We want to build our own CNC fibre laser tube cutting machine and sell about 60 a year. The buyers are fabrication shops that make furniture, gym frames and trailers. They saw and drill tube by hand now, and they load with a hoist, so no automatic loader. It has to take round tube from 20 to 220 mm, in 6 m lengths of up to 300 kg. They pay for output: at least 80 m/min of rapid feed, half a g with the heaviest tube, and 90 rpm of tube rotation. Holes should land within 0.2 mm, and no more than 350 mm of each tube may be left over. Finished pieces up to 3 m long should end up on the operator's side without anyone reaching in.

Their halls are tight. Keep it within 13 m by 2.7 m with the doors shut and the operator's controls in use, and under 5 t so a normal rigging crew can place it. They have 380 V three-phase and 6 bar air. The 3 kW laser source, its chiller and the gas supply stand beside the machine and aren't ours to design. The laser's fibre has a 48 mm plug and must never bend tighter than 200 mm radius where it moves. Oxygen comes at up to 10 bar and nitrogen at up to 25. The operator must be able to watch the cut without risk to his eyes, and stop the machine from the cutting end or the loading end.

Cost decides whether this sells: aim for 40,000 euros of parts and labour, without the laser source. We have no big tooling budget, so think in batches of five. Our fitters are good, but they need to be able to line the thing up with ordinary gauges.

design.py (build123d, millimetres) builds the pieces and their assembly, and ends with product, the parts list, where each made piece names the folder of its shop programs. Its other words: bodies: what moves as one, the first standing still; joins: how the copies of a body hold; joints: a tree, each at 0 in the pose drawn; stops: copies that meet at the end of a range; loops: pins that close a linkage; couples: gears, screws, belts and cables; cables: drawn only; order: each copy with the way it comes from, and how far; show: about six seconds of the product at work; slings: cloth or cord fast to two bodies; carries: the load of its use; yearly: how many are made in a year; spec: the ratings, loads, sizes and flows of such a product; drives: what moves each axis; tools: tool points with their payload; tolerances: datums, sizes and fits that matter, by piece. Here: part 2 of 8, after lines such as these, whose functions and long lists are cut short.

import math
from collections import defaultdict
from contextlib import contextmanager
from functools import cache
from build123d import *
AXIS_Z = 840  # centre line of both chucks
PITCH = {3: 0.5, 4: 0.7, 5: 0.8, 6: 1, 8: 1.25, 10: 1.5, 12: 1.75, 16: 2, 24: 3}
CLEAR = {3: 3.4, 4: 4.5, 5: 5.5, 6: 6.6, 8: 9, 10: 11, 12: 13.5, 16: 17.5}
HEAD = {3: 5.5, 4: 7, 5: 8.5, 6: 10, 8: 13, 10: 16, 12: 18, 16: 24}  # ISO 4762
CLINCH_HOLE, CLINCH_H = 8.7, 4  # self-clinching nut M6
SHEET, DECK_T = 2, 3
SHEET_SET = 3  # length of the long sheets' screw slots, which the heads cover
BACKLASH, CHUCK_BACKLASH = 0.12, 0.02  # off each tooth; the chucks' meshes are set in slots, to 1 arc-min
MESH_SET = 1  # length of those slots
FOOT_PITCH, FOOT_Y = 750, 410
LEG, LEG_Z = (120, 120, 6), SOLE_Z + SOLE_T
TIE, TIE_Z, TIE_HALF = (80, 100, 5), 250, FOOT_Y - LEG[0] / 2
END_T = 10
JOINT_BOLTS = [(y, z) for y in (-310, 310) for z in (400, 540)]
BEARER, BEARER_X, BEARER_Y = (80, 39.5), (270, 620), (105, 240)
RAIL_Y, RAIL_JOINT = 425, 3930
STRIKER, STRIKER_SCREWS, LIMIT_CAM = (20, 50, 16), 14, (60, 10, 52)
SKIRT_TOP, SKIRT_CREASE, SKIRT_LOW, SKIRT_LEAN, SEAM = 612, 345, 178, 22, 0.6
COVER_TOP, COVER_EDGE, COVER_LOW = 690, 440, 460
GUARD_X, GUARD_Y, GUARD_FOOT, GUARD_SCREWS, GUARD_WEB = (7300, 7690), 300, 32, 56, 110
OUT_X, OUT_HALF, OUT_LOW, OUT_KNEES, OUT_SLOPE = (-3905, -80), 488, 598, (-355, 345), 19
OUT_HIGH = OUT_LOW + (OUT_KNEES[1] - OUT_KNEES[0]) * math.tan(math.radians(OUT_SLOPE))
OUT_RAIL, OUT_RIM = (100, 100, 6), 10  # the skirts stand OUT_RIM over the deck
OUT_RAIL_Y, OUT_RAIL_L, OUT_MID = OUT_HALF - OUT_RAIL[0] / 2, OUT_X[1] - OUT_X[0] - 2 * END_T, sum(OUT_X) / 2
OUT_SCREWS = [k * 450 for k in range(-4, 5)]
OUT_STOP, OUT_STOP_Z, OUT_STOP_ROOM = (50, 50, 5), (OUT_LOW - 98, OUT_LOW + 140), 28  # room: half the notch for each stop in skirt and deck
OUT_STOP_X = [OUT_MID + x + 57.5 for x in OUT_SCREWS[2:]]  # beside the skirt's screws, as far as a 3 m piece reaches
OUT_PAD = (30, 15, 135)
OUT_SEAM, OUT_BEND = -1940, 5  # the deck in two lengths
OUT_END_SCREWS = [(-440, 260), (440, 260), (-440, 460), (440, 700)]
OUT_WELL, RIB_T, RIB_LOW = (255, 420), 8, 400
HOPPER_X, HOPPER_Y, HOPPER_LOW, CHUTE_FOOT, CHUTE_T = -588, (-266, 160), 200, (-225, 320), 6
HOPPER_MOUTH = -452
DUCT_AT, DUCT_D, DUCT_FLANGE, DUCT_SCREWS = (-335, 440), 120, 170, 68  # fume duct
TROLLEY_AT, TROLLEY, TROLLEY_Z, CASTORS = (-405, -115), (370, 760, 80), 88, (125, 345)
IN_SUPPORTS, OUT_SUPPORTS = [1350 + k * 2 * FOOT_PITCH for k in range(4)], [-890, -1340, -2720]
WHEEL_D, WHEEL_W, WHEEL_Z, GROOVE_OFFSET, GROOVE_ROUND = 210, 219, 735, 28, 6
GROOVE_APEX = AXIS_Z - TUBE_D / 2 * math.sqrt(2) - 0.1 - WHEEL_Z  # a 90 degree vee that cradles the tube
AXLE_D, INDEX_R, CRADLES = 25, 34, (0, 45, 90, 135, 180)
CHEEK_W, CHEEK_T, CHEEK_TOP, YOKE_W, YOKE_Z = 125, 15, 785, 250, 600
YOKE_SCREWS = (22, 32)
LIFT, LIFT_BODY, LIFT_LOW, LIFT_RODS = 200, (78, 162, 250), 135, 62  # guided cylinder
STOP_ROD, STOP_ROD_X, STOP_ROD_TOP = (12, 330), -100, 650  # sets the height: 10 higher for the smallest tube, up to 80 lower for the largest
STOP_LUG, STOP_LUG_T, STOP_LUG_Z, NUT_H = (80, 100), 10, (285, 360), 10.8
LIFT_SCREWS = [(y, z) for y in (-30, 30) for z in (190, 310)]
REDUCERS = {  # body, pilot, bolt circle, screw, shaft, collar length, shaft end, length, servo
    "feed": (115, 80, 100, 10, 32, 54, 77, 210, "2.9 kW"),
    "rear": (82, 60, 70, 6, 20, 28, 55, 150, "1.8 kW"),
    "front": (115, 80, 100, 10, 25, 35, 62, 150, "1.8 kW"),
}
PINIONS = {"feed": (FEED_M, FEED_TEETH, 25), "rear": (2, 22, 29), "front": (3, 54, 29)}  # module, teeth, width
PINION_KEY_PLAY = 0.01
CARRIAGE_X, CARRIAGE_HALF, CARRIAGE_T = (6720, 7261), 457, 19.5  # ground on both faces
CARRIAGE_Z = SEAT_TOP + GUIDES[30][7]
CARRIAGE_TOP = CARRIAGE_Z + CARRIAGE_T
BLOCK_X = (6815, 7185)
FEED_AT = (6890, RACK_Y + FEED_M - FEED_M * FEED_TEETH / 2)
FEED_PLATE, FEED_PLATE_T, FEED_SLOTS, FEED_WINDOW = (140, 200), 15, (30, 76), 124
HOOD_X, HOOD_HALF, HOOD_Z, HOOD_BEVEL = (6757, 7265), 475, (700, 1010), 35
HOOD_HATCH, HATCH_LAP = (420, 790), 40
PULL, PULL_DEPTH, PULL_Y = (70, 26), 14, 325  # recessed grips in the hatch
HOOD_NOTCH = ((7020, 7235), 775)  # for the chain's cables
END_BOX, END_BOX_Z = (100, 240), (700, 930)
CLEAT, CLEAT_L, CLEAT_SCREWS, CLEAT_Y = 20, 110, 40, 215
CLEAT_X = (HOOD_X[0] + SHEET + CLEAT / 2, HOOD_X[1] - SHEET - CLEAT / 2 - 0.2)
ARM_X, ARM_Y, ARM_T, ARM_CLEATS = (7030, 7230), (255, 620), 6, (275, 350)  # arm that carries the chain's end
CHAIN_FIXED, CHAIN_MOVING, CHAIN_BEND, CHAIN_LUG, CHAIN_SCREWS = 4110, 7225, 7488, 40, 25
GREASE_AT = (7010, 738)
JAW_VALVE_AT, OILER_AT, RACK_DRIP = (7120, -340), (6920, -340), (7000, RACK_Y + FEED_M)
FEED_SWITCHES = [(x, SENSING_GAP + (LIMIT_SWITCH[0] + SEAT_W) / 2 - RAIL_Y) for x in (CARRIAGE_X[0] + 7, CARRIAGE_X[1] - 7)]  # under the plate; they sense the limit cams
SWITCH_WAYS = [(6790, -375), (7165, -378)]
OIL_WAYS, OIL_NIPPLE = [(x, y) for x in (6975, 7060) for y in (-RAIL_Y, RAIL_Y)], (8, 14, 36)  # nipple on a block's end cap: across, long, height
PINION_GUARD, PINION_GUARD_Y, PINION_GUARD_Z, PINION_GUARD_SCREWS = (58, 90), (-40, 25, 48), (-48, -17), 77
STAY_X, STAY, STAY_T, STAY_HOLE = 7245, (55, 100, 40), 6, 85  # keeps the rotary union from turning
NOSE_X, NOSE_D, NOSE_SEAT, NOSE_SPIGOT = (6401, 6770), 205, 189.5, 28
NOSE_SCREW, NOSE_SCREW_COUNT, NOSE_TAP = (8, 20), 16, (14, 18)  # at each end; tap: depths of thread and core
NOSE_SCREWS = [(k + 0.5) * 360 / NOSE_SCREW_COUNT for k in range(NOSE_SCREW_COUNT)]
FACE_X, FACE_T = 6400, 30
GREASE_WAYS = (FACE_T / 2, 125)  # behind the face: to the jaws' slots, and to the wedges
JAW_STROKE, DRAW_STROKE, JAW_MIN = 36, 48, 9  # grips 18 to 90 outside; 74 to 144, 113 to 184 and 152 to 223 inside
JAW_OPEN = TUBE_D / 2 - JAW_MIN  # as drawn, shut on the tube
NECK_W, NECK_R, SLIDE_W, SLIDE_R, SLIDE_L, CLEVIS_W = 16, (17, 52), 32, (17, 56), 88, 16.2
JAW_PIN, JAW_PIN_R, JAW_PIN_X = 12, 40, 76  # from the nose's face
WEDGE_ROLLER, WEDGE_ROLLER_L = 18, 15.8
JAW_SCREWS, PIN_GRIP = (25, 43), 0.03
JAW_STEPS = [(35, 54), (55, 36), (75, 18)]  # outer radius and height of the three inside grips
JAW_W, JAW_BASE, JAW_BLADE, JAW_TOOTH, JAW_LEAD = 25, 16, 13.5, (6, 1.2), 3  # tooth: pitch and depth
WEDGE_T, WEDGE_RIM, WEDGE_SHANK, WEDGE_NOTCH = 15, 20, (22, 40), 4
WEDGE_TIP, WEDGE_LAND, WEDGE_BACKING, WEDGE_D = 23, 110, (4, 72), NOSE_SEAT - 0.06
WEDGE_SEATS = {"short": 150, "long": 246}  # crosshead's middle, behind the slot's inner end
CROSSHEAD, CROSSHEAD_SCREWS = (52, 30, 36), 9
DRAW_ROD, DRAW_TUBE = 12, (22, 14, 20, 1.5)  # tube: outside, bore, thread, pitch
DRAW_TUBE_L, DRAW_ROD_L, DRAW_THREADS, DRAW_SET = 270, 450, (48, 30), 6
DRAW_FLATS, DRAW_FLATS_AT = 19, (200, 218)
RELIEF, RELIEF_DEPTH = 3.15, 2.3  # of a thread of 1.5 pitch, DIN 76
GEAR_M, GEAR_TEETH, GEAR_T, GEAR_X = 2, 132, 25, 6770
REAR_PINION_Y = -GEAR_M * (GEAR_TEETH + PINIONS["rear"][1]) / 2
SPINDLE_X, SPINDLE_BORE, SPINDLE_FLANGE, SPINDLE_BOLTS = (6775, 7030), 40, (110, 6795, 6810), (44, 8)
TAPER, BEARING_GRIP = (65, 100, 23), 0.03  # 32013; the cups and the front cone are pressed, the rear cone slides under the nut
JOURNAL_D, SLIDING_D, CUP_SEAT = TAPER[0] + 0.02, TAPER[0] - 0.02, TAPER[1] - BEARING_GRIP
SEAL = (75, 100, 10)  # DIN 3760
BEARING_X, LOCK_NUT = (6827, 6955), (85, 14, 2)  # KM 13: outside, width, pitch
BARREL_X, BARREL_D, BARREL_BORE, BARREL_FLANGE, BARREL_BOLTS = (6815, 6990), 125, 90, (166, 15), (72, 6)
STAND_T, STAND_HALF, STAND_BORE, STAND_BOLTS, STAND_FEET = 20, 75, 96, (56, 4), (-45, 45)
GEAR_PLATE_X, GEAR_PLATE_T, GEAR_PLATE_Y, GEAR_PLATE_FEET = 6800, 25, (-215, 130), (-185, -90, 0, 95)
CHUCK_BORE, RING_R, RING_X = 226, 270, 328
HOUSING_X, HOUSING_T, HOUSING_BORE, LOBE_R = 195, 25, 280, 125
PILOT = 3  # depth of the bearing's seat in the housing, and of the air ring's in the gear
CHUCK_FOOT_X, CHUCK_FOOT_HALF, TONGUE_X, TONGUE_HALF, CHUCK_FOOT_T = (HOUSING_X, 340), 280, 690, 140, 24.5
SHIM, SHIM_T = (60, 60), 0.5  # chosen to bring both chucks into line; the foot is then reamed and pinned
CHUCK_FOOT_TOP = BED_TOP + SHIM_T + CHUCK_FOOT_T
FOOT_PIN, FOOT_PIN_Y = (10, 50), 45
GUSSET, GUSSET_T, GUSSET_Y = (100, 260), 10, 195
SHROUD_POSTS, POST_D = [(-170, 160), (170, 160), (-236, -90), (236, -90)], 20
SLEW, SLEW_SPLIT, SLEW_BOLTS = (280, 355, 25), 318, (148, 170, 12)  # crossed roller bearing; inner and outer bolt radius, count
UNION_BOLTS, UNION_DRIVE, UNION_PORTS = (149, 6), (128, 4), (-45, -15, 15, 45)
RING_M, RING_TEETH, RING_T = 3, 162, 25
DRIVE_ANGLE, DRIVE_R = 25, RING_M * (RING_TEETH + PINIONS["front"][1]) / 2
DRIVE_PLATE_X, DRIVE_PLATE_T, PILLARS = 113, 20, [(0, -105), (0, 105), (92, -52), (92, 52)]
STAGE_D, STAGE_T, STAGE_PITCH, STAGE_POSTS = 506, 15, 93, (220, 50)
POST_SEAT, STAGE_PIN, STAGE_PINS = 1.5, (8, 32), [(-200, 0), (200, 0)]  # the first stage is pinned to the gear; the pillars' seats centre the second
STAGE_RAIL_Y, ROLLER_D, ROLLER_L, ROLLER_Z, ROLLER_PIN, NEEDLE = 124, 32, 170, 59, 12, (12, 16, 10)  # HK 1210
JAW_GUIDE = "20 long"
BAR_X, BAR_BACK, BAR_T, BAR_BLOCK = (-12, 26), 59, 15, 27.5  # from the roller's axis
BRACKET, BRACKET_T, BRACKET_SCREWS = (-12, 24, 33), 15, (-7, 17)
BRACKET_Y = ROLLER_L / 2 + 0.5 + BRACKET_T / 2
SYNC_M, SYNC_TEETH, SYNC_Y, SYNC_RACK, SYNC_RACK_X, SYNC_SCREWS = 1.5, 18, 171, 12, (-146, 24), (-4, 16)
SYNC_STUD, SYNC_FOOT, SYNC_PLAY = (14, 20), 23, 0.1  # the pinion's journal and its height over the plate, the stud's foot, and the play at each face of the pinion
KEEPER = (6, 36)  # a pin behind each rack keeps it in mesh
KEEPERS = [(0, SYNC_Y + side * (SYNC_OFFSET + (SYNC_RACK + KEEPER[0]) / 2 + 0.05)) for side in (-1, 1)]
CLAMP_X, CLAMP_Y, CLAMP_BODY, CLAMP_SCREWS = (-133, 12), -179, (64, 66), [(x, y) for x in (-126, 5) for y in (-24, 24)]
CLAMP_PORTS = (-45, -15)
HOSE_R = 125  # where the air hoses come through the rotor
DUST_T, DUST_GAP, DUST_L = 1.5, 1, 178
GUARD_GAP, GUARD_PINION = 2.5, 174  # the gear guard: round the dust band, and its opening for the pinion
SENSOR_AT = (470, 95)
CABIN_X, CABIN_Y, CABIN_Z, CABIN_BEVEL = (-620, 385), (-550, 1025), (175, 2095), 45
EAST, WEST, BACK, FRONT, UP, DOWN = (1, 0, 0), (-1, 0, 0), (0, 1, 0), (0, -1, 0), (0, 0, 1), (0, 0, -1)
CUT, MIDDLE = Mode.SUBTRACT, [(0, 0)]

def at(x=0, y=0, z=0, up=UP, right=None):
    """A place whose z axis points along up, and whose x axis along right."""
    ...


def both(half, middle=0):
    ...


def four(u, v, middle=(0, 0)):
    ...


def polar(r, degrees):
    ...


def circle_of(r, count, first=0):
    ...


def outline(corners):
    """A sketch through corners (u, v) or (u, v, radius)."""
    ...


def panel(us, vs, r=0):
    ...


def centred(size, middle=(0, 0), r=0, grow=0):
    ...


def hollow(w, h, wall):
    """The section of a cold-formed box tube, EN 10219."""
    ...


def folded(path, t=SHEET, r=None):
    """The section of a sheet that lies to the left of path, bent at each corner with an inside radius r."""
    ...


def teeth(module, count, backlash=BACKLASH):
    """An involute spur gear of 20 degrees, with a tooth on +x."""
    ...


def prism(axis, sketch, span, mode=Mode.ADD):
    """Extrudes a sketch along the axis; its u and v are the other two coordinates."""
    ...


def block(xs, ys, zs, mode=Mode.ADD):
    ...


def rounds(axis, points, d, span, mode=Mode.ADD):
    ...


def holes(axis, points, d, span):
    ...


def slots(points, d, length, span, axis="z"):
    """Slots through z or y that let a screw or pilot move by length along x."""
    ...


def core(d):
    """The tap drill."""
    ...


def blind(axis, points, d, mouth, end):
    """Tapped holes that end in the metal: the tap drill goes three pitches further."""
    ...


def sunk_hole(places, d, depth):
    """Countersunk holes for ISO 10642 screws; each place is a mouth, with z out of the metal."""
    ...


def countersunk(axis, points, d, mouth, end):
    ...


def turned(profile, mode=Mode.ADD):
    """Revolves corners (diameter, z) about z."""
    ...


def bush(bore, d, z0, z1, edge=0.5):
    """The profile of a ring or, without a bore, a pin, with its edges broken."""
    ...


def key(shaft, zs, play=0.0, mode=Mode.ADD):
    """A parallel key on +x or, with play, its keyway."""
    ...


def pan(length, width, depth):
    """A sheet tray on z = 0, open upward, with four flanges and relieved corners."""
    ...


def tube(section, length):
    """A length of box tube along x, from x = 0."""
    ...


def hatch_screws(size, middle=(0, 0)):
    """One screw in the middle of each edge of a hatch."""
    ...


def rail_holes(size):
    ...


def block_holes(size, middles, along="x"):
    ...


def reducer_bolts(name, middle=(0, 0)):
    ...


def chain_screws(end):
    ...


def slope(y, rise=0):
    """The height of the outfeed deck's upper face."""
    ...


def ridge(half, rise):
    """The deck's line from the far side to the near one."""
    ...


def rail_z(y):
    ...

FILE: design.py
@cache
def make_near_outfeed_leg():
    return tube(LEG, rail_z(-FOOT_Y) - OUT_RAIL[1] / 2 - LEG_Z)


@cache
def make_far_outfeed_leg():
    return tube(LEG, round(rail_z(FOOT_Y) - OUT_RAIL[1] / 2 - LEG_Z, 2))


@cache
def make_top_rail():
    with BuildPart() as part:
        prism("x", hollow(*OUT_RAIL), both(OUT_RAIL_L / 2))
        holes("z", [(x, 0) for x in OUT_SCREWS], 6, (0, OUT_RAIL[1] / 2))
        holes("y", [(x, 0) for x in OUT_SCREWS], 6, (-OUT_RAIL[0] / 2, 0))
    return part.part


@cache
def make_bottom_rail():
    return tube(TIE, OUT_RAIL_L)


@cache
def make_outfeed_stop():
    """Its inner face is flush with the rim."""
    return tube(OUT_STOP, OUT_STOP_Z[1] - OUT_STOP_Z[0])


@cache
def make_outfeed_pad():
    wide, thick, high = OUT_PAD
    with BuildPart() as part:
        block(both(wide / 2), (0, thick), (0, high))
    return part.part


@cache
def make_outfeed_tie():
    return tube(TIE, 2 * (TIE_HALF - TIE[0]))


@cache
def make_outfeed_end_plate():
    with BuildPart() as part:
        prism("x", outline([(-OUT_HALF, HOPPER_LOW), (OUT_HALF, HOPPER_LOW), *ridge(OUT_HALF, -DECK_T - 0.6)]), (0, END_T))
        holes("x", JOINT_BOLTS, CLEAR[12], (0, END_T))
        holes("x", OUT_END_SCREWS, 6, (0, END_T))
        holes("x", [(215, 320)], 60, (0, END_T))  # the supports' lines
    return part.part


@cache
def make_outfeed_rib():
    inner, outer = OUT_HALF - OUT_RAIL[0] - 2, FOOT_Y + LEG[0] / 2 - 15
    near, far = (rail_z(y) - OUT_RAIL[1] / 2 - 5 for y in both(FOOT_Y))
    with BuildPart() as part:
        prism("x", outline([(-inner, near), (-outer, near), (-outer, RIB_LOW), (outer, RIB_LOW), (outer, far), (inner, far), *ridge(inner, -DECK_T - 0.6)]), (0, RIB_T))
        prism("x", outline([(-240, RIB_LOW + 60, 30), (290, RIB_LOW + 60, 30), (290, slope(290, -70), 30), (-240, slope(-240, -70), 30)]), (0, RIB_T), CUT)
    return part.part


def outfeed_deck_screws(y):
    return [(OUT_MID + x, y) for x in OUT_SCREWS]


def outfeed_deck(xs):
    face = Plane((0, 0, slope(0)), x_dir=EAST, z_dir=(0, -math.sin(math.radians(OUT_SLOPE)), math.cos(math.radians(OUT_SLOPE))))
    stretch = 1 / math.cos(math.radians(OUT_SLOPE))
    with BuildPart() as part:
        prism("x", folded(ridge(OUT_HALF, 0), DECK_T, OUT_BEND), xs)
        for x in OUT_SUPPORTS:
            extrude(face * centred(OUT_WELL, (x, 0), 5), 10, both=True, mode=CUT)
        extrude(face * panel((HOPPER_MOUTH, 0), [y * stretch for y in HOPPER_Y], 5), 10, both=True, mode=CUT)
        for y in both(OUT_RAIL_Y):
            slots(outfeed_deck_screws(y), CLEAR[6], SHEET_SET, both(10, slope(y)))
        for x in OUT_STOP_X:
            block(both(OUT_STOP_ROOM, x), (-OUT_HALF - 1, 2 - OUT_HALF), both(10, OUT_LOW), CUT)
    return part.part


@cache
def make_inner_outfeed_deck():
    return outfeed_deck((OUT_SEAM + SEAM / 2, OUT_X[1] - END_T))


@cache
def make_outer_outfeed_deck():
    return outfeed_deck((OUT_X[0], OUT_SEAM - SEAM / 2))


def outfeed_skirt(side):
    """On the side y = side * OUT_HALF, with its lower edge turned in."""
    y, top = side * (OUT_HALF + SHEET), slope(side * OUT_HALF, OUT_RIM)
    path = [(y, top), (y, SKIRT_LOW), (y - side * 17, SKIRT_LOW)]
    prism("x", folded(path[::-side]), (OUT_X[0] - SHEET, OUT_X[1] - SHEET))
    slots([(OUT_MID + x, rail_z(y)) for x in OUT_SCREWS], CLEAR[6], SHEET_SET, both(5, y), "y")


@cache
def make_near_outfeed_skirt():
    with BuildPart() as part:
        outfeed_skirt(-1)
        for x in OUT_STOP_X:
            prism("y", panel(both(OUT_STOP_ROOM, x), (OUT_STOP_Z[0] - 5, OUT_STOP_Z[1]), 5), both(5, -OUT_HALF), CUT)
    return part.part


@cache
def make_far_outfeed_skirt():
    with BuildPart() as part:
        outfeed_skirt(1)
        holes("y", [DUCT_AT], DUCT_D + 6, both(5, OUT_HALF))
    return part.part


@cache
def make_outfeed_end_panel():
    low = SKIRT_LOW + SHEET + 0.5
    with BuildPart() as part:
        prism("x", outline([(-OUT_HALF, low, 3), (OUT_HALF, low, 3), *ridge(OUT_HALF, OUT_RIM)]), (0, SHEET))
        holes("x", [(0, AXIS_Z)], CHUCK_BORE, (0, SHEET))  # the rim dips to let the largest tube pass
        holes("x", OUT_END_SCREWS, CLEAR[6], (0, SHEET))
    return part.part


@cache
def make_hopper():
    """Two walls; a third is welded on, and the outfeed frame's end plate is the fourth."""
    end, (near, far) = OUT_X[1] - END_T, HOPPER_Y
    tops = [(y, slope(y, -DECK_T - 3)) for y in (far - 2 * SHEET, near + 2 * SHEET)]
    with BuildPart() as part:
        prism("z", folded([(end, far), (HOPPER_X, far), (HOPPER_X, near)]), (HOPPER_LOW, OUT_HIGH))
        prism("x", outline([(far + 1, tops[0][1]), *tops, (near - 1, tops[1][1]), (near - 1, OUT_HIGH), (far + 1, OUT_HIGH)]), (HOPPER_X, end), CUT)
        holes("y", [DUCT_AT], DUCT_D + 2, (far - SHEET, far))
    return part.part


@cache
def make_hopper_side():
    near = HOPPER_Y[0]
    with BuildPart() as part:
        block((HOPPER_X + SHEET, OUT_X[1] - END_T), (near, near + SHEET), (HOPPER_LOW, slope(near + 2 * SHEET, -DECK_T - 3)))
    return part.part


def chute_line():
    """Foot, length and lean of the plate that stops the spent beam and sends scrap into the trolley."""
    run, rise = OUT_X[1] - END_T - SHEET - CHUTE_FOOT[0], slope(HOPPER_Y[0], -20) - CHUTE_FOOT[1]
    return (CHUTE_FOOT[0], sum(HOPPER_Y) / 2, CHUTE_FOOT[1]), round(math.hypot(run, rise)) - 1, math.degrees(math.atan2(rise, run))


@cache
def make_chute():
    with BuildPart() as part:
        prism("z", panel((0, chute_line()[1]), both((HOPPER_Y[1] - HOPPER_Y[0]) / 2 - SHEET)), (0, CHUTE_T))
    return part.part


@cache
def make_fume_duct():
    with BuildPart() as part:
        rounds("z", MIDDLE, DUCT_D, (0, CABIN_Y[1] + 45 - HOPPER_Y[1] + 5))
        holes("z", MIDDLE, DUCT_D - 2 * SHEET, (0, CABIN_Y[1]))
    return part.part


@cache
def make_duct_flange():
    with BuildPart() as part:
        prism("z", centred((DUCT_FLANGE, DUCT_FLANGE), r=15), (0, DECK_T))
        holes("z", MIDDLE, DUCT_D + 0.4, (0, DECK_T))
        holes("z", four(DUCT_SCREWS, DUCT_SCREWS), CLEAR[6], (0, DECK_T))
    return part.part


@cache
def make_scrap_tray():
    with BuildPart() as part:
        pan(*TROLLEY)
        holes("z", four(*CASTORS), CLEAR[10], (0, SHEET))
    return part.part


# ---------------------------------------------------------------- tube supports

WHEEL_PROFILE = bush(AXLE_D, WHEEL_D, -WHEEL_W / 2, WHEEL_W / 2, 1)


@cache
def make_support_wheel():
    """The vee runs off centre: narrow on +x for small tubes, wide on -x for large ones."""
    apex, rim = GROOVE_APEX - GROOVE_OFFSET, WHEEL_D / 2 + GROOVE_OFFSET + 2
    vee = outline([(GROOVE_OFFSET + apex, 0, GROOVE_ROUND), (GROOVE_OFFSET + rim, rim - apex), (GROOVE_OFFSET + rim, apex - rim)])
    with BuildPart() as part:
        turned(WHEEL_PROFILE)
        revolve(Plane.XZ * vee, Axis((GROOVE_OFFSET, 0, 0), UP), mode=CUT)
        blind("z", [polar(INDEX_R, a) for a in CRADLES], 8, WHEEL_W / 2, WHEEL_W / 2 - 16)
    return part.part


AXLE_PROFILE = bush(0, AXLE_D - 0.06, -YOKE_W / 2, YOKE_W / 2, 1)


@cache
def make_support_axle():
    with BuildPart() as part:
        turned(AXLE_PROFILE)
        for side in (-1, 1):
            blind("z", MIDDLE, 10, side * YOKE_W / 2, side * (YOKE_W / 2 - 22))
    return part.part


@cache
def make_support_cheek():
    low, top = YOKE_Z + CHEEK_T - WHEEL_Z, CHEEK_TOP - WHEEL_Z
    with BuildPart() as part:
        prism("y", outline([(-CHEEK_W / 2, low), (CHEEK_W / 2, low), (CHEEK_W / 2, top, 15), (-CHEEK_W / 2, top, 15)]), both(CHEEK_T / 2))
        holes("y", MIDDLE, AXLE_D, both(CHEEK_T))
        holes("y", [(0, INDEX_R)], CLEAR[8], both(CHEEK_T))
    return part.part


@cache
def make_support_yoke():
    with BuildPart() as part:
        prism("z", centred((CHEEK_W, YOKE_W)), (0, CHEEK_T))
        prism("z", panel((STOP_ROD_X - 13, 0), both(20), 10), (0, CHEEK_T))
        holes("z", [(STOP_ROD_X, 0)], STOP_ROD[0], (0, CHEEK_T))
        holes("z", four(*YOKE_SCREWS), CLEAR[10], (0, CHEEK_T))
    return part.part


@cache
def make_stop_lug():
    """On the cylinder's upper screws; the nuts on the stop rod rise against it."""
    (reach, wide), (low, top), face = STOP_LUG, STOP_LUG_Z, -LIFT_BODY[0] / 2
    with BuildPart() as part:
        prism("y", folded([(face, low), (face, top), (face - reach, top)], STOP_LUG_T, 1.5 * STOP_LUG_T), both(wide / 2))
        holes("x", [p for p in LIFT_SCREWS if p[1] > low], CLEAR[10], (face - STOP_LUG_T, face))
        holes("z", [(STOP_ROD_X, 0)], CLEAR[12] + 0.5, (top - STOP_LUG_T, top))
    return part.part


# ---------------------------------------------------------------- carriage

def cleat_places():
    """Four cleats hold the cover, and two more carry the chain's arm."""
    across = [at(x, y, CARRIAGE_TOP, right=BACK) for x in CLEAT_X for y in both(CLEAT_Y)]
    return across + [at(sum(ARM_X) / 2, y, CARRIAGE_TOP) for y in ARM_CLEATS]


def cleat_screws(place):
    return [((place * Pos(x, 0)).position.X, (place * Pos(x, 0)).position.Y) for x in both(CLEAT_SCREWS)]


def carriage_blocks():
    return [(x, y) for x in BLOCK_X for y in both(RAIL_Y)]


def strikers():
    return [(x, y) for x in (CARRIAGE_X[0] + STRIKER[0] / 2, CARRIAGE_X[1] - STRIKER[0] / 2) for y in both(RAIL_Y)]


def striker_screws():
    return [(x, v) for x, y in strikers() for v in both(STRIKER_SCREWS, y)]


@cache
def make_striker():
    """Flush with the carriage's edge: the two meet the buffer's button."""
    with BuildPart() as part:
        prism("z", centred(STRIKER), (-STRIKER[2], 0))
        holes("z", [(0, y) for y in both(STRIKER_SCREWS)], 6, (-STRIKER[2], 0))
    return part.part


def upright_feet():
    return [(GEAR_PLATE_X + GEAR_PLATE_T / 2, y) for y in GEAR_PLATE_FEET] + [(BARREL_X[1] + STAND_T / 2, y) for y in STAND_FEET]


def lug_screws():
    return [(x, y) for middle, y in (JAW_VALVE_AT, OILER_AT) for x in both(46, middle)]


def pinion_guard_screws():
    return [(x, FEED_AT[1]) for x in both(PINION_GUARD_SCREWS, FEED_AT[0])]


@cache
def make_pinion_guard():
    """Under the carriage, round the feed pinion; its two tongues pass over the rack."""
    (half, reach), (back, rack, tip), (low, tongue) = PINION_GUARD, PINION_GUARD_Y, PINION_GUARD_Z
    with BuildPart() as part:
        prism("z", folded([(-half, rack), (-half, back), (half, back), (half, rack)]), (low, -3 * SHEET))
        for side in (-1, 1):
            prism("y", folded([(side * half, tongue), (side * half, -SHEET), (side * reach, -SHEET)][::side]), (back + 3 * SHEET, tip))
        holes("z", [(x, 0) for x in both(PINION_GUARD_SCREWS)], CLEAR[5], (-SHEET, 0))
    return part.part


def stay_screws():
    return [(STAY_X - STAY[0] + 14, y) for y in both(10)]


@cache
def make_union_stay():
    reach, high, wide = STAY
    with BuildPart() as part:
        prism("y", folded([(-reach, 0), (0, 0), (0, high)], STAY_T), both(wide / 2))
        holes("z", [(x - STAY_X, y) for x, y in stay_screws()], CLEAR[6], (0, STAY_T))
        holes("x", [(0, STAY_HOLE)], 6, (-STAY_T, 0))
    return part.part


@cache
def make_carriage_plate():
    with BuildPart() as part:
        prism("z", panel(CARRIAGE_X, both(CARRIAGE_HALF), 8), (0, CARRIAGE_T))
        holes("z", [FEED_AT], FEED_WINDOW, (0, CARRIAGE_T))
        countersunk("z", block_holes(30, carriage_blocks()), 8, CARRIAGE_T, 0)
        holes("z", four(*FEED_SLOTS, FEED_AT), 10, (0, CARRIAGE_T))
        holes("z", upright_feet(), CLEAR[10], (0, CARRIAGE_T))
        holes("z", [p for place in cleat_places() for p in cleat_screws(place)], 6, (0, CARRIAGE_T))
        holes("z", lug_screws() + pinion_guard_screws(), 5, (0, CARRIAGE_T))
        holes("z", OIL_WAYS + [RACK_DRIP], CLEAR[6], (0, CARRIAGE_T))
        countersunk("z", striker_screws(), 6, CARRIAGE_T, 0)
        holes("z", SWITCH_WAYS, CLEAR[10], (0, CARRIAGE_T))
        holes("z", FEED_SWITCHES, 4, (0, CARRIAGE_T))
        holes("z", stay_screws(), 6, (0, CARRIAGE_T))
    return part.part


@cache
def make_feed_motor_plate():
    """Its slots set the pinion's mesh."""
    with BuildPart() as part:
        prism("z", centred(FEED_PLATE, r=8), (0, FEED_PLATE_T))
        holes("z", MIDDLE, REDUCERS["feed"][1], (0, FEED_PLATE_T))
        holes("z", reducer_bolts("feed"), CLEAR[10], (0, FEED_PLATE_T))
        with BuildSketch():
            with Locations(*four(*FEED_SLOTS)):
                SlotCenterToCenter(6, CLEAR[10], rotation=90)
        extrude(amount=FEED_PLATE_T, mode=CUT)
    return part.part


def pinion_profile(name):
    module, count, width = PINIONS[name]
    return bush(REDUCERS[name][4], module * (count + 2), 0, width)


def pinion(name, backlash=CHUCK_BACKLASH):
    module, count, width = PINIONS[name]
    shaft = REDUCERS[name][4]
    with BuildPart() as part:
        turned(pinion_profile(name))
        prism("z", teeth(module, count, backlash), (0, width), Mode.INTERSECT)
        key(shaft, (0, width), PINION_KEY_PLAY, CUT)
    return part.part


@cache
def make_feed_pinion():
    return pinion("feed", BACKLASH)


@cache
def make_rear_pinion():
    return pinion("rear")


@cache
def make_front_pinion():
    return pinion("front")


@cache
def make_cleat():
    with BuildPart() as part:
        block(both(CLEAT_L / 2), both(CLEAT / 2), (0, CLEAT))
        holes("z", [(x, 0) for x in both(CLEAT_SCREWS)], CLEAR[6], (0, CLEAT))
        holes("y", [(0, CLEAT / 2)], 6, both(CLEAT / 2))
    return part.part


@cache
def make_chain_arm():
    with BuildPart() as part:
        prism("z", panel(ARM_X, ARM_Y, 8), (0, ARM_T))
        holes("z", [p for place in cleat_places()[4:] for p in cleat_screws(place)], CLEAR[6], (0, ARM_T))
        holes("z", chain_screws(CHAIN_MOVING), 6, (0, ARM_T))
    return part.part


def hood_line():
    (low, top), half = HOOD_Z, HOOD_HALF
    return [(half, low), (half, top - HOOD_BEVEL), (half - HOOD_BEVEL, top), (HOOD_BEVEL - half, top), (-half, top - HOOD_BEVEL), (-half, low)]


def grease_screws():
    return [(x, GREASE_AT[1]) for x in both(36, GREASE_AT[0])]


@cache
def make_carriage_hood():
    middle, roof = (sum(HOOD_X) / 2, 0), both(5, HOOD_Z[1])
    with BuildPart() as part:
        prism("x", folded(hood_line()), (HOOD_X[0] + SHEET, HOOD_X[1] - SHEET))
        prism("z", centred(HOOD_HATCH, middle, 15, -HATCH_LAP), roof, CUT)
        holes("z", hatch_screws(HOOD_HATCH, middle), CLINCH_HOLE, roof)
        prism("y", panel(HOOD_NOTCH[0], (0, HOOD_NOTCH[1]), 15), both(5, HOOD_HALF), CUT)
        holes("y", grease_screws(), CLEAR[5], both(5, -HOOD_HALF))
        holes("y", [GREASE_AT], 12.5, both(5, -HOOD_HALF))
    return part.part


def hood_screws():
    return [(y, CARRIAGE_TOP + CLEAT / 2) for y in both(CLEAT_Y)]


def hood_wall():
    skirt, low = COVER_EDGE - 6, CARRIAGE_TOP + 1
    prism("x", outline([*hood_line(), (-skirt, HOOD_Z[0]), (-skirt, low), (skirt, low), (skirt, HOOD_Z[0])]), (0, SHEET))
    holes("x", hood_screws(), CLEAR[6], (0, SHEET))


@cache
def make_hood_front():
    with BuildPart() as part:
        hood_wall()
        holes("x", [(0, AXIS_Z)], NOSE_D + 10, (0, SHEET))
        block((0, SHEET), both(NOSE_D / 2 + 5), (CARRIAGE_Z, AXIS_Z), CUT)
    return part.part


@cache
def make_hood_back():
    with BuildPart() as part:
        hood_wall()
        for side in (-1, 1):  # over the rail end guards
            block((0, SHEET), (side * (GUARD_Y - 4), side * COVER_EDGE), (CARRIAGE_Z, HOOD_Z[0]), CUT)
        prism("x", panel(both(END_BOX[1] / 2 - 25), (CARRIAGE_Z - 20, END_BOX_Z[1] - 15), 15), (0, SHEET), CUT)
    return part.part


@cache
def make_end_box():
    """Over the rotary union: a top and two sides folded from its end, open below."""
    depth, half, high = END_BOX[0], END_BOX[1] / 2, END_BOX_Z[1] - END_BOX_Z[0]
    with BuildPart() as part:
        prism("z", folded([(0, -half), (depth, -half), (depth, half), (0, half)]), (0, high - 3 * SHEET))
        prism("y", folded([(depth, 0), (depth, high), (0, high)]), both(half - 3 * SHEET))
        block((0, depth - 3 * SHEET), both(half - SHEET - 0.4), (high - SHEET, high))
        for y in both(half - SHEET / 2):
            block((0, depth - 3 * SHEET), both(SHEET / 2, y), (0, high - SHEET - 0.4))
    return part.part


def hatch(size, pulls=()):
    with BuildPart() as part:
        prism("z", centred(size, r=15), (0, SHEET))
        holes("z", hatch_screws(size), CLEAR[6], (0, SHEET))
        for y in pulls:
            prism("z", centred(PULL, (0, y), 6), (0, SHEET), CUT)
    return part.part


@cache
def make_hood_hatch():
    return hatch(HOOD_HATCH, both(PULL_Y))


# ---------------------------------------------------------------- rear chuck: z along the tube, x across the bed, y up

UPRIGHT_LOW = CARRIAGE_TOP - AXIS_Z


@cache
def make_gear_plate():
    near, far = GEAR_PLATE_Y
    thick = (0, GEAR_PLATE_T)
    with BuildPart() as part:
        prism("z", outline([(near, UPRIGHT_LOW), (far, UPRIGHT_LOW), (far, 40, 30), (60, 100, 30), (-110, 100, 30), (near, 60, 30)]), thick)
        holes("z", MIDDLE, BARREL_D, thick)
        holes("z", circle_of(*BARREL_BOLTS), 8, thick)
        slots([(REAR_PINION_Y, 0)], REDUCERS["rear"][1], MESH_SET, thick)
        slots(reducer_bolts("rear", (REAR_PINION_Y, 0)), CLEAR[6], MESH_SET, thick)
        blind("y", [(x, GEAR_PLATE_T / 2) for x in GEAR_PLATE_FEET], 10, UPRIGHT_LOW, UPRIGHT_LOW + 24)
    return part.part


@cache
def make_barrel_stand():
    with BuildPart() as part:
        prism("z", outline([(-STAND_HALF, UPRIGHT_LOW), (STAND_HALF, UPRIGHT_LOW), (STAND_HALF, STAND_HALF, 45), (-STAND_HALF, STAND_HALF, 45)]), (0, STAND_T))
        holes("z", MIDDLE, STAND_BORE, (0, STAND_T))
        holes("z", circle_of(*STAND_BOLTS, 45), CLEAR[5], (0, STAND_T))
        blind("y", [(x, STAND_T / 2) for x in STAND_FEET], 10, UPRIGHT_LOW, UPRIGHT_LOW + 24)
    return part.part


def barrel_profile():
    length, flange = BARREL_X[1] - BARREL_X[0], GEAR_PLATE_X + GEAR_PLATE_T - BARREL_X[0]
    seats = (BEARING_X[0] + TAPER[2] - BARREL_X[0], BEARING_X[1] - BARREL_X[0])
    pilot, (rim, rim_t), seat = BARREL_D - 0.1, BARREL_FLANGE, CUP_SEAT
    outside = [(pilot - 2, 0), (pilot, 1), (pilot, flange), (rim - 2, flange), (rim, flange + 1), (rim, flange + rim_t - 1), (rim - 2, flange + rim_t), (BARREL_D, flange + rim_t), (BARREL_D, length - 1), (BARREL_D - 2, length)]
    inside = [(seat + 2, length), (seat, length - 1), (seat, seats[1]), (BARREL_BORE, seats[1]), (BARREL_BORE, seats[0]), (seat, seats[0]), (seat, 1), (seat + 2, 0)]
    return outside + inside


@cache
def make_barrel():
    length = BARREL_X[1] - BARREL_X[0]
    flange = GEAR_PLATE_X + GEAR_PLATE_T - BARREL_X[0]
    with BuildPart() as part:
        turned(barrel_profile())
        holes("z", circle_of(*BARREL_BOLTS), CLEAR[8], (flange, flange + BARREL_FLANGE[1]))
        blind("z", circle_of(*STAND_BOLTS, 45), 5, length, length - 14)
    return part.part


SPINDLE_THREAD = (BEARING_X[1] + TAPER[2] + SEAL[2] - SPINDLE_X[0], SPINDLE_X[1] - SPINDLE_X[0])  # M65 x 2


def spindle_profile():
    rim, face, back = SPINDLE_FLANGE[0], SPINDLE_FLANGE[1] - SPINDLE_X[0], SPINDLE_FLANGE[2] - SPINDLE_X[0]
    seat, shoulder, length = TAPER[0], BEARING_X[0] - SPINDLE_X[0], SPINDLE_X[1] - SPINDLE_X[0]
    pilot = seat - 0.03
    return [(pilot - 2, 0), (pilot, 1), (pilot, face), (rim - 2, face), (rim, face + 1), (rim, back - 1), (rim - 2, back), (SEAL[0], back), (SEAL[0], shoulder - 1), (SEAL[0] - 1, shoulder),
            (JOURNAL_D, shoulder), (JOURNAL_D, shoulder + TAPER[2]), (SLIDING_D, shoulder + TAPER[2]), (SLIDING_D, SPINDLE_THREAD[0]), (seat, SPINDLE_THREAD[0]), (seat, length - 1.5), (seat - 3, length), (SPINDLE_BORE, length), (SPINDLE_BORE, 0)]


@cache
def make_spindle():
    with BuildPart() as part:
        turned(spindle_profile())
        holes("z", circle_of(*SPINDLE_BOLTS), 8, [x - SPINDLE_X[0] for x in SPINDLE_FLANGE[1:]])
    return part.part


SEAL_RING_PROFILE = bush(TAPER[0] + 0.04, SEAL[0], 0, SEAL[2] + 2)


@cache
def make_seal_ring():
    with BuildPart() as part:
        turned(SEAL_RING_PROFILE)
    return part.part


def radial(d, z, angles=NOSE_SCREWS):
    """The mouths of a row of the nose's screws on a diameter d."""
    return [at(*polar(d / 2, a), z, up=(*polar(1, a), 0), right=UP) for a in angles]


JAW_ANGLES, NOSE_LAG = (0, 90, 180, 270), NOSE_X[0] - FACE_X


def grease_nipples():
    return [place for z in GREASE_WAYS for place in radial(NOSE_D, z - NOSE_LAG, JAW_ANGLES)]


def radial_taps(z):
    with Locations(*radial(NOSE_SEAT, z)):
        Cylinder(NOSE_SCREW[0] / 2, 2 * NOSE_TAP[0], mode=CUT)
        Cylinder(core(NOSE_SCREW[0]) / 2, 2 * NOSE_TAP[1], mode=CUT)


def spindle_gear_profile():
    spigot, tip = NOSE_SEAT - 0.05, GEAR_M * (GEAR_TEETH + 2)
    return [(spigot - 2, -NOSE_SPIGOT), (spigot, 1 - NOSE_SPIGOT), (spigot, 0), (tip, 0), (tip, GEAR_T), (TAPER[0] + 2, GEAR_T), (TAPER[0], GEAR_T - 1), (TAPER[0], 0), (140, 0), (140, -NOSE_SPIGOT)]


@cache
def make_spindle_gear():
    with BuildPart() as part:
        turned(spindle_gear_profile())
        prism("z", teeth(GEAR_M, GEAR_TEETH, CHUCK_BACKLASH), (-NOSE_SPIGOT, GEAR_T), Mode.INTERSECT)
        holes("z", circle_of(*SPINDLE_BOLTS), CLEAR[8], (0, GEAR_T))
        radial_taps(-NOSE_SPIGOT / 2)
    return part.part


@cache
def make_chuck_nose():
    """Its ground bore centres the face and guides the wedges."""
    length = NOSE_X[1] - NOSE_X[0]
    with BuildPart() as part:
        turned(bush(NOSE_SEAT, NOSE_D, 0, length, 0))
        for z in (FACE_T / 2 - NOSE_LAG, length - NOSE_SPIGOT / 2):
            sunk_hole(radial(NOSE_D, z), NOSE_SCREW[0], 10)
        with Locations(*grease_nipples()):
            Cylinder(3, 20, mode=CUT)
    return part.part


def chuck_face_profile():
    return bush(0, NOSE_SEAT - 0.05, 0, FACE_T, 1)


JAW_SLOT = (NECK_R[0], NECK_R[1] + JAW_STROKE)
SLANT = Vector(JAW_STROKE, DRAW_STROKE).normalized()  # of the wedges' slots: outward and backward


@cache
def make_chuck_face():
    with BuildPart() as part:
        turned(chuck_face_profile())
        with BuildSketch():
            with PolarLocations(sum(JAW_SLOT) / 2, 4):
                SlotOverall(JAW_SLOT[1] - JAW_SLOT[0] + 0.4, NECK_W)
        extrude(amount=FACE_T, mode=CUT)
        radial_taps(FACE_T / 2)
        with Locations(*radial(NOSE_SEAT, GREASE_WAYS[0], JAW_ANGLES)):
            Cylinder(CLEAR[3] / 2, 16, mode=CUT)
    return part.part


def flank(pin, off, along):
    """A point off a wedge's slot, on its outer side, and along it from pin."""
    return (pin[0] + off * SLANT.Y + along * SLANT.X, pin[1] - off * SLANT.X + along * SLANT.Y)


CLEVIS_FLOOR = WEDGE_RIM + 1


@cache
def make_jaw_slide():
    """Its neck runs in the chuck's face, between its own shoulder and the jaw; x is the radius when fully shut."""
    pin = (JAW_PIN_R, JAW_PIN_X)
    with BuildPart() as part:
        block(SLIDE_R, both(SLIDE_W / 2), (FACE_T + 0.04, SLIDE_L))
        with BuildSketch(Plane.XY.offset(-0.04)):
            with Locations((sum(NECK_R) / 2, 0)):
                SlotOverall(NECK_R[1] - NECK_R[0] - 0.08, NECK_W - 0.08)
        extrude(amount=FACE_T + 0.08)
        prism("y", outline([flank(pin, off, along * SLIDE_L) for off, along in ((CLEVIS_FLOOR, -1), (CLEVIS_FLOOR, 1), (-SLIDE_L, 1), (-SLIDE_L, -1))]), both(CLEVIS_W / 2), CUT)
        holes("y", [pin], JAW_PIN - PIN_GRIP, both(SLIDE_W))
        blind("z", [(x, 0) for x in JAW_SCREWS], 8, -0.04, 11)
    return part.part


def serrated(r, side, zs):
    """Teeth at a radius r, after a lead-in; side is the way that they point."""
    pitch, root = JAW_TOOTH[0], r - side * JAW_TOOTH[1]
    bite = [p for z in range(zs[0] + pitch // 2, zs[1] - pitch // 2, pitch) for p in ((r, z), (r, z + 1), (root, z + 3), (root, z + 4))]
    return [(r - side * JAW_LEAD, zs[0]), *bite, (r, zs[1] - pitch // 2), (r, zs[1])]

def jaw_outline():
    """The inner edge bites small tubes from outside, and the three steps large ones from inside."""
    heights = [high for _, high in JAW_STEPS] + [0]
    steps = [p for (r, high), low in zip(JAW_STEPS, heights[1:]) for p in serrated(r, 1, (-high, -low))]
    return serrated(JAW_MIN, -1, (-heights[0], 0)) + steps[::-1]


@cache
def make_rear_jaw():
    tip = -JAW_STEPS[0][1]
    with BuildPart() as part:
        prism("y", outline(jaw_outline()), both(JAW_W / 2))
        for side in (-1, 1):
            block((0, JAW_BLADE), (side * NECK_W / 2, side * JAW_W), (tip, 0), CUT)
        holes("z", [(x, 0) for x in JAW_SCREWS], CLEAR[8], (-JAW_BASE, 0))
        holes("z", [(x, 0) for x in JAW_SCREWS], HEAD[8] + 1, (tip, -JAW_BASE))
    return part.part


def wedge_slot():
    return (JAW_PIN_R, 0), (JAW_PIN_R + JAW_STROKE, DRAW_STROKE)


def wedge_outline(kind, land=WEDGE_D / 2):
    """x is the radius, z runs along the tube. The short wedge is one plate for two jaws; a long one bears inward on its face."""
    seat, (inner, outer), (front, back) = WEDGE_SEATS[kind], WEDGE_SHANK, WEDGE_BACKING
    near, far = both(CROSSHEAD[2] / 2 + 0.05, seat)
    r, z = flank(wedge_slot()[0], WEDGE_RIM, 0)
    edge = [(WEDGE_TIP, front, 4), (WEDGE_TIP, -WEDGE_RIM, 4), (r - (z + WEDGE_RIM) * SLANT.X / SLANT.Y, -WEDGE_RIM, 8), (land, z + (land - r) * SLANT.Y / SLANT.X), (land, WEDGE_LAND), (outer, near - 2, 4),
            (outer, far + 10), (inner, far + 10), (inner, far), (inner + WEDGE_NOTCH, far), (inner + WEDGE_NOTCH, near), (inner, near)]
    if kind == "short":
        edge.append((inner, near - 8, 5))
        return outline(edge + [(-u, *rest) for u, *rest in edge[::-1]])
    return outline(edge + [(inner, back + 10, 4), (WEDGE_T / 2 + 0.05, back), (WEDGE_T / 2 + 0.05, front)])


WEDGE_SIDES, WEDGE_SLOT_W = {"short": (-1, 1), "long": (1,)}, WEDGE_ROLLER + 0.1


def wedge(kind):
    """A jaw's roller runs in the slanted slot: drawing the wedge back shuts the jaw. Its round land runs in the nose."""
    (r0, z0), (r1, z1) = wedge_slot()
    with BuildPart() as part:
        prism("y", wedge_outline(kind), both(WEDGE_T / 2))
        rounds("z", MIDDLE, WEDGE_D, both(NOSE_X[1] - NOSE_X[0]), Mode.INTERSECT)
        for side in WEDGE_SIDES[kind]:
            with BuildSketch(Plane.XZ):
                SlotCenterPoint((side * (r0 + r1) / 2, (z0 + z1) / 2), (side * r1, z1), WEDGE_SLOT_W)
            extrude(amount=WEDGE_T, both=True, mode=CUT)
            holes("x", [(0, z) for z in both(CROSSHEAD_SCREWS, WEDGE_SEATS[kind])], CLEAR[6], [side * r for r in WEDGE_SHANK])
    return part.part


@cache
def make_short_wedge():
    return wedge("short")


@cache
def make_long_wedge():
    return wedge("long")


WEDGE_ROLLER_PROFILE = bush(JAW_PIN + 0.03, WEDGE_ROLLER, 0, WEDGE_ROLLER_L)


@cache
def make_wedge_roller():
    with BuildPart() as part:
        turned(WEDGE_ROLLER_PROFILE)
    return part.part


def crosshead(thread):
    w, t, h = CROSSHEAD
    with BuildPart() as part:
        block(both(w / 2), both(t / 2), both(h / 2))
        holes("z", MIDDLE, thread, both(h / 2))
        for side in (-1, 1):
            blind("x", [(0, z) for z in both(CROSSHEAD_SCREWS)], 6, side * w / 2, side * (w / 2 - 10))
    return part.part


@cache
def make_rod_crosshead():
    return crosshead(DRAW_ROD)


@cache
def make_tube_crosshead():
    return crosshead(DRAW_TUBE[2])


WEDGE_X = FACE_X + JAW_PIN_X - JAW_OPEN * DRAW_STROKE / JAW_STROKE  # the slots' inner ends, as drawn
DRAW_SHOULDERS = (DRAW_THREADS[0], DRAW_TUBE_L - DRAW_THREADS[1])


def draw_tube_profile():
    d, bore, thread, _ = DRAW_TUBE
    near, far = DRAW_SHOULDERS
    return [(thread - 2, 0), (thread, 1), (thread, near), (d, near), (d, far), (thread, far), (thread, DRAW_TUBE_L - 1), (thread - 2, DRAW_TUBE_L), (bore, DRAW_TUBE_L), (bore, 0)]


@cache
def make_draw_tube():
    with BuildPart() as part:
        turned(draw_tube_profile())
        for side in (-1, 1):
            block(both(DRAW_TUBE[0]), (side * DRAW_FLATS / 2, side * DRAW_TUBE[0]), DRAW_FLATS_AT, CUT)
        for z in (DRAW_SHOULDERS[0] - RELIEF, DRAW_SHOULDERS[1]):
            turned(bush(DRAW_TUBE[2] - RELIEF_DEPTH, DRAW_TUBE[0] + 2, z, z + RELIEF, 0), CUT)
    return part.part


# ---------------------------------------------------------------- front chuck: z along the tube, x across the bed, y up

HOUSING_LOW = CHUCK_FOOT_TOP - AXIS_Z
SLEW_SEAT = SLEW[1] + 0.15  # a slip fit as milled; the ring is bolted fast before the chuck is aligned


def on_drive(points):
    """Points of the drive plate, as the housing has them."""
    c, s = polar(1, DRIVE_ANGLE)
    return [((DRIVE_R + u) * c - v * s, (DRIVE_R + u) * s + v * c) for u, v in points]


def chuck_foot_screws():
    return [(x, y) for x, half in zip(BEARER_X, BEARER_Y[::-1]) for y in both(half)]


def sensor_screws():
    return [(x, SENSOR_AT[1]) for x in both(26, SENSOR_AT[0])]


def foot_pins():
    return [(x, FOOT_PIN_Y) for x in BEARER_X]


@cache
def make_chuck_shim():
    with BuildPart() as part:
        prism("z", centred(SHIM, r=4), (0, SHIM_T))
        holes("z", MIDDLE, CLEAR[12], (0, SHIM_T))
    return part.part


def gear_case(inset=0):
    """The outline round the ring gear and its pinion."""
    lean = math.degrees(math.acos((RING_R - LOBE_R) / DRIVE_R))
    ring = [Vector(polar(RING_R - inset, DRIVE_ANGLE + a)) for a in (lean, 180, -lean)]
    lobe = [Vector(polar(DRIVE_R, DRIVE_ANGLE)) + Vector(polar(LOBE_R - inset, DRIVE_ANGLE + a)) for a in (-lean, 0, lean)]
    with BuildSketch() as sketch:
        with BuildLine():
            ThreePointArc(*ring)
            Line(ring[-1], lobe[0])
            ThreePointArc(*lobe)
            Line(lobe[-1], ring[0])
        make_face()
    return sketch.sketch


@cache
def make_chuck_foot():
    (x0, x1), wide, slim = CHUCK_FOOT_X, CHUCK_FOOT_HALF, TONGUE_HALF
    half = [(x0, wide, 6), (x1, wide, 6), (x1, slim, 12), (TONGUE_X, slim, 6)]
    with BuildPart() as part:
        prism("z", outline(half + [(x, -y, r) for x, y, r in half[::-1]]), (0, CHUCK_FOOT_T))
        holes("z", chuck_foot_screws(), CLEAR[12], (0, CHUCK_FOOT_T))
        holes("z", sensor_screws(), 5, (0, CHUCK_FOOT_T))
        holes("z", foot_pins(), FOOT_PIN[0], (0, CHUCK_FOOT_T))
    return part.part


@cache
def make_chuck_housing():
    thick, case = (0, HOUSING_T), gear_case()
    with BuildPart() as part:
        with BuildSketch():
            add(case)
            Rectangle(2 * RING_R, -HOUSING_LOW, align=(Align.CENTER, Align.MAX))
            with Locations((0, HOUSING_LOW)):
                Rectangle(2 * RING_R, RING_R, align=(Align.CENTER, Align.MAX), mode=CUT)
        extrude(amount=HOUSING_T)
        holes("z", MIDDLE, HOUSING_BORE, thick)
        holes("z", MIDDLE, SLEW_SEAT, (0, PILOT))  # milled after welding, with the bore
        holes("z", circle_of(*SLEW_BOLTS[1:], 15), CLEAR[8], thick)
        holes("z", circle_of(*UNION_BOLTS), 6, thick)
        holes("z", on_drive(PILLARS) + SHROUD_POSTS, 10, thick)
    return part.part


@cache
def make_gusset():
    with BuildPart() as part:
        prism("y", outline([(12, 0), (GUSSET[0], 0), (GUSSET[0], 20), (20, GUSSET[1]), (0, GUSSET[1]), (0, 12)]), both(GUSSET_T / 2))
    return part.part


GUARD_L = HOUSING_X - DRIVE_PLATE_X - DRIVE_PLATE_T - SHEET - 0.5


@cache
def make_guard_face():
    """Between the drive plate and its pillars; the dust band turns in its opening."""
    with BuildPart() as part:
        prism("z", gear_case(), (0, SHEET))
        holes("z", MIDDLE, 2 * (DUST_R + DUST_T + GUARD_GAP), (0, SHEET))
        holes("z", on_drive(MIDDLE), GUARD_PINION, (0, SHEET))
        holes("z", on_drive(PILLARS), CLEAR[8], (0, SHEET))
    return part.part


@cache
def make_guard_band():
    """One strip, whose ends meet on the lower flank."""
    lean = DRIVE_ANGLE - math.degrees(math.acos((RING_R - LOBE_R) / DRIVE_R))
    with BuildPart() as part:
        prism("z", gear_case(), (0, GUARD_L))
        prism("z", gear_case(SHEET), (0, GUARD_L), CUT)
        prism("z", Rot(0, 0, lean) * centred((20, SEAM), (RING_R, LOBE_R)), (0, GUARD_L), CUT)
    return part.part


SHROUD_L = RING_X - SHEET - HOUSING_X - HOUSING_T
SHROUD_HOLE = (-35, 74, 40)  # air hoses, on the far side: height, place along the tube, diameter


def shroud_outline(r):
    with BuildSketch() as sketch:
        with BuildLine():
            ThreePointArc((r, 0), (0, r), (-r, 0))
            Polyline((-r, 0), (-r, HOUSING_LOW + 1), (r, HOUSING_LOW + 1), (r, 0))
        make_face()
    return sketch.sketch


@cache
def make_chuck_shroud():
    with BuildPart() as part:
        prism("z", shroud_outline(RING_R), (0, SHROUD_L))
        prism("z", shroud_outline(RING_R - SHEET), (0, SHROUD_L), CUT)
        holes("x", [SHROUD_HOLE[:2]], SHROUD_HOLE[2], both(5, RING_R))
    return part.part


@cache
def make_shroud_face():
    with BuildPart() as part:
        prism("z", shroud_outline(RING_R), (0, SHEET))
        holes("z", MIDDLE, CHUCK_BORE, (0, SHEET))
        holes("z", SHROUD_POSTS, CLEAR[8], (0, SHEET))
    return part.part


STUDS = {"drive": (10, 16, RELIEF), "stage": (8, 13, 2.5), "shroud": (10, 16, RELIEF)}  # thread, length, relief
PILLAR_L = {"drive": HOUSING_X - DRIVE_PLATE_X - DRIVE_PLATE_T - SHEET, "stage": STAGE_PITCH - STAGE_T + 2 * POST_SEAT, "shroud": SHROUD_L}


def relief_d(d):
    """DIN 76."""
    return round(d - 1.55 * PITCH[d], 1)


def pillar_profile(name):
    length, (d, stud, _), body = PILLAR_L[name], STUDS[name], POST_D - 0.04 * (name == "stage")
    return [(d - 2, -stud), (d, 1 - stud), (d, 0), (body - 1, 0), (body, 0.5), (body, length - 0.5), (body - 1, length), (0, length), (0, -stud)]


def pillar(name):
    length, (d, _, relief) = PILLAR_L[name], STUDS[name]
    with BuildPart() as part:
        turned(pillar_profile(name))
        turned(bush(relief_d(d), d + 2, -relief, 0, 0), CUT)
        blind("z", MIDDLE, 8, length, length - 20)
        holes("x", [(0, length / 2 - 8)], 6.5, both(POST_D))  # for a tommy bar
    return part.part


@cache
def make_drive_pillar():
    return pillar("drive")


@cache
def make_stage_pillar():
    return pillar("stage")


@cache
def make_shroud_pillar():
    return pillar("shroud")


@cache
def make_drive_plate():
    half = [(-64, 70, 10), (-20, 122, 10), (30, 122, 10), (110, 65, 10)]
    thick = (0, DRIVE_PLATE_T)
    with BuildPart() as part:
        prism("z", outline(half + [(x, -y, r) for x, y, r in half[::-1]]), thick)
        holes("z", MIDDLE, REDUCERS["front"][1], thick)
        holes("z", reducer_bolts("front"), CLEAR[10], thick)
        slots(PILLARS, CLEAR[8], MESH_SET, thick)
    return part.part


# The rotor's pieces have z toward the outfeed; in a jaw stage the jaws move along x.

def hose_holes():
    return [(-math.sqrt(HOSE_R**2 - y**2), y) for y in UNION_PORTS]


@cache
def make_ring_gear():
    with BuildPart() as part:
        prism("z", teeth(RING_M, RING_TEETH, CHUCK_BACKLASH), (0, RING_T))
        holes("z", MIDDLE, CHUCK_BORE, (0, RING_T))
        holes("z", MIDDLE, SLEW[0], (0, PILOT))  # the air ring's flange centres it on the bearing
        holes("z", STAGE_PINS, STAGE_PIN[0] - PIN_GRIP, (0, RING_T))
        countersunk("z", circle_of(SLEW_BOLTS[0], SLEW_BOLTS[2], 15), 8, RING_T, 0)
        countersunk("z", circle_of(*UNION_DRIVE, 60), 5, RING_T, 0)
        holes("z", four(*STAGE_POSTS[::-1]), 8, (0, RING_T))
        holes("z", hose_holes(), 9.5, (0, RING_T))
    return part.part


def stage_rail_screws():
    return [(x, y) for x in rail_holes(JAW_GUIDE) for y in both(STAGE_RAIL_Y)]


def clamp_screws():
    return [(x, CLAMP_Y + y) for x, y in CLAMP_SCREWS]


@cache
def make_stage_plate():
    thick = (-STAGE_T, 0)
    with BuildPart() as part:
        rounds("z", MIDDLE, STAGE_D, thick)
        holes("z", MIDDLE, CHUCK_BORE, thick)
        holes("z", stage_rail_screws(), 5, thick)
        holes("z", STAGE_PINS, STAGE_PIN[0] + 0.02, thick)
        holes("z", four(*STAGE_POSTS), POST_D, (-POST_SEAT, 0))
        holes("z", four(*STAGE_POSTS[::-1]), POST_D, (-STAGE_T, POST_SEAT - STAGE_T))
        holes("z", four(*STAGE_POSTS), STUDS["stage"][0], thick)
        holes("z", four(*STAGE_POSTS[::-1]), CLEAR[8], thick)
        holes("z", [(0, SYNC_Y)], SYNC_FOOT, (-POST_SEAT, 0))
        holes("z", [(0, SYNC_Y)], 8, thick)
        holes("z", KEEPERS, KEEPER[0] - PIN_GRIP, thick)
        holes("z", clamp_screws(), 5, thick)
        holes("z", hose_holes() + [(x, CLAMP_Y - 12) for x in CLAMP_PORTS], 9.5, thick)
    return part.part


def bar_block_screws():
    return block_holes(JAW_GUIDE, [(BAR_BLOCK, y) for y in both(STAGE_RAIL_Y)])


def bar_bracket_screws():
    return [(x, y) for x in BRACKET_SCREWS for y in both(BRACKET_Y)]
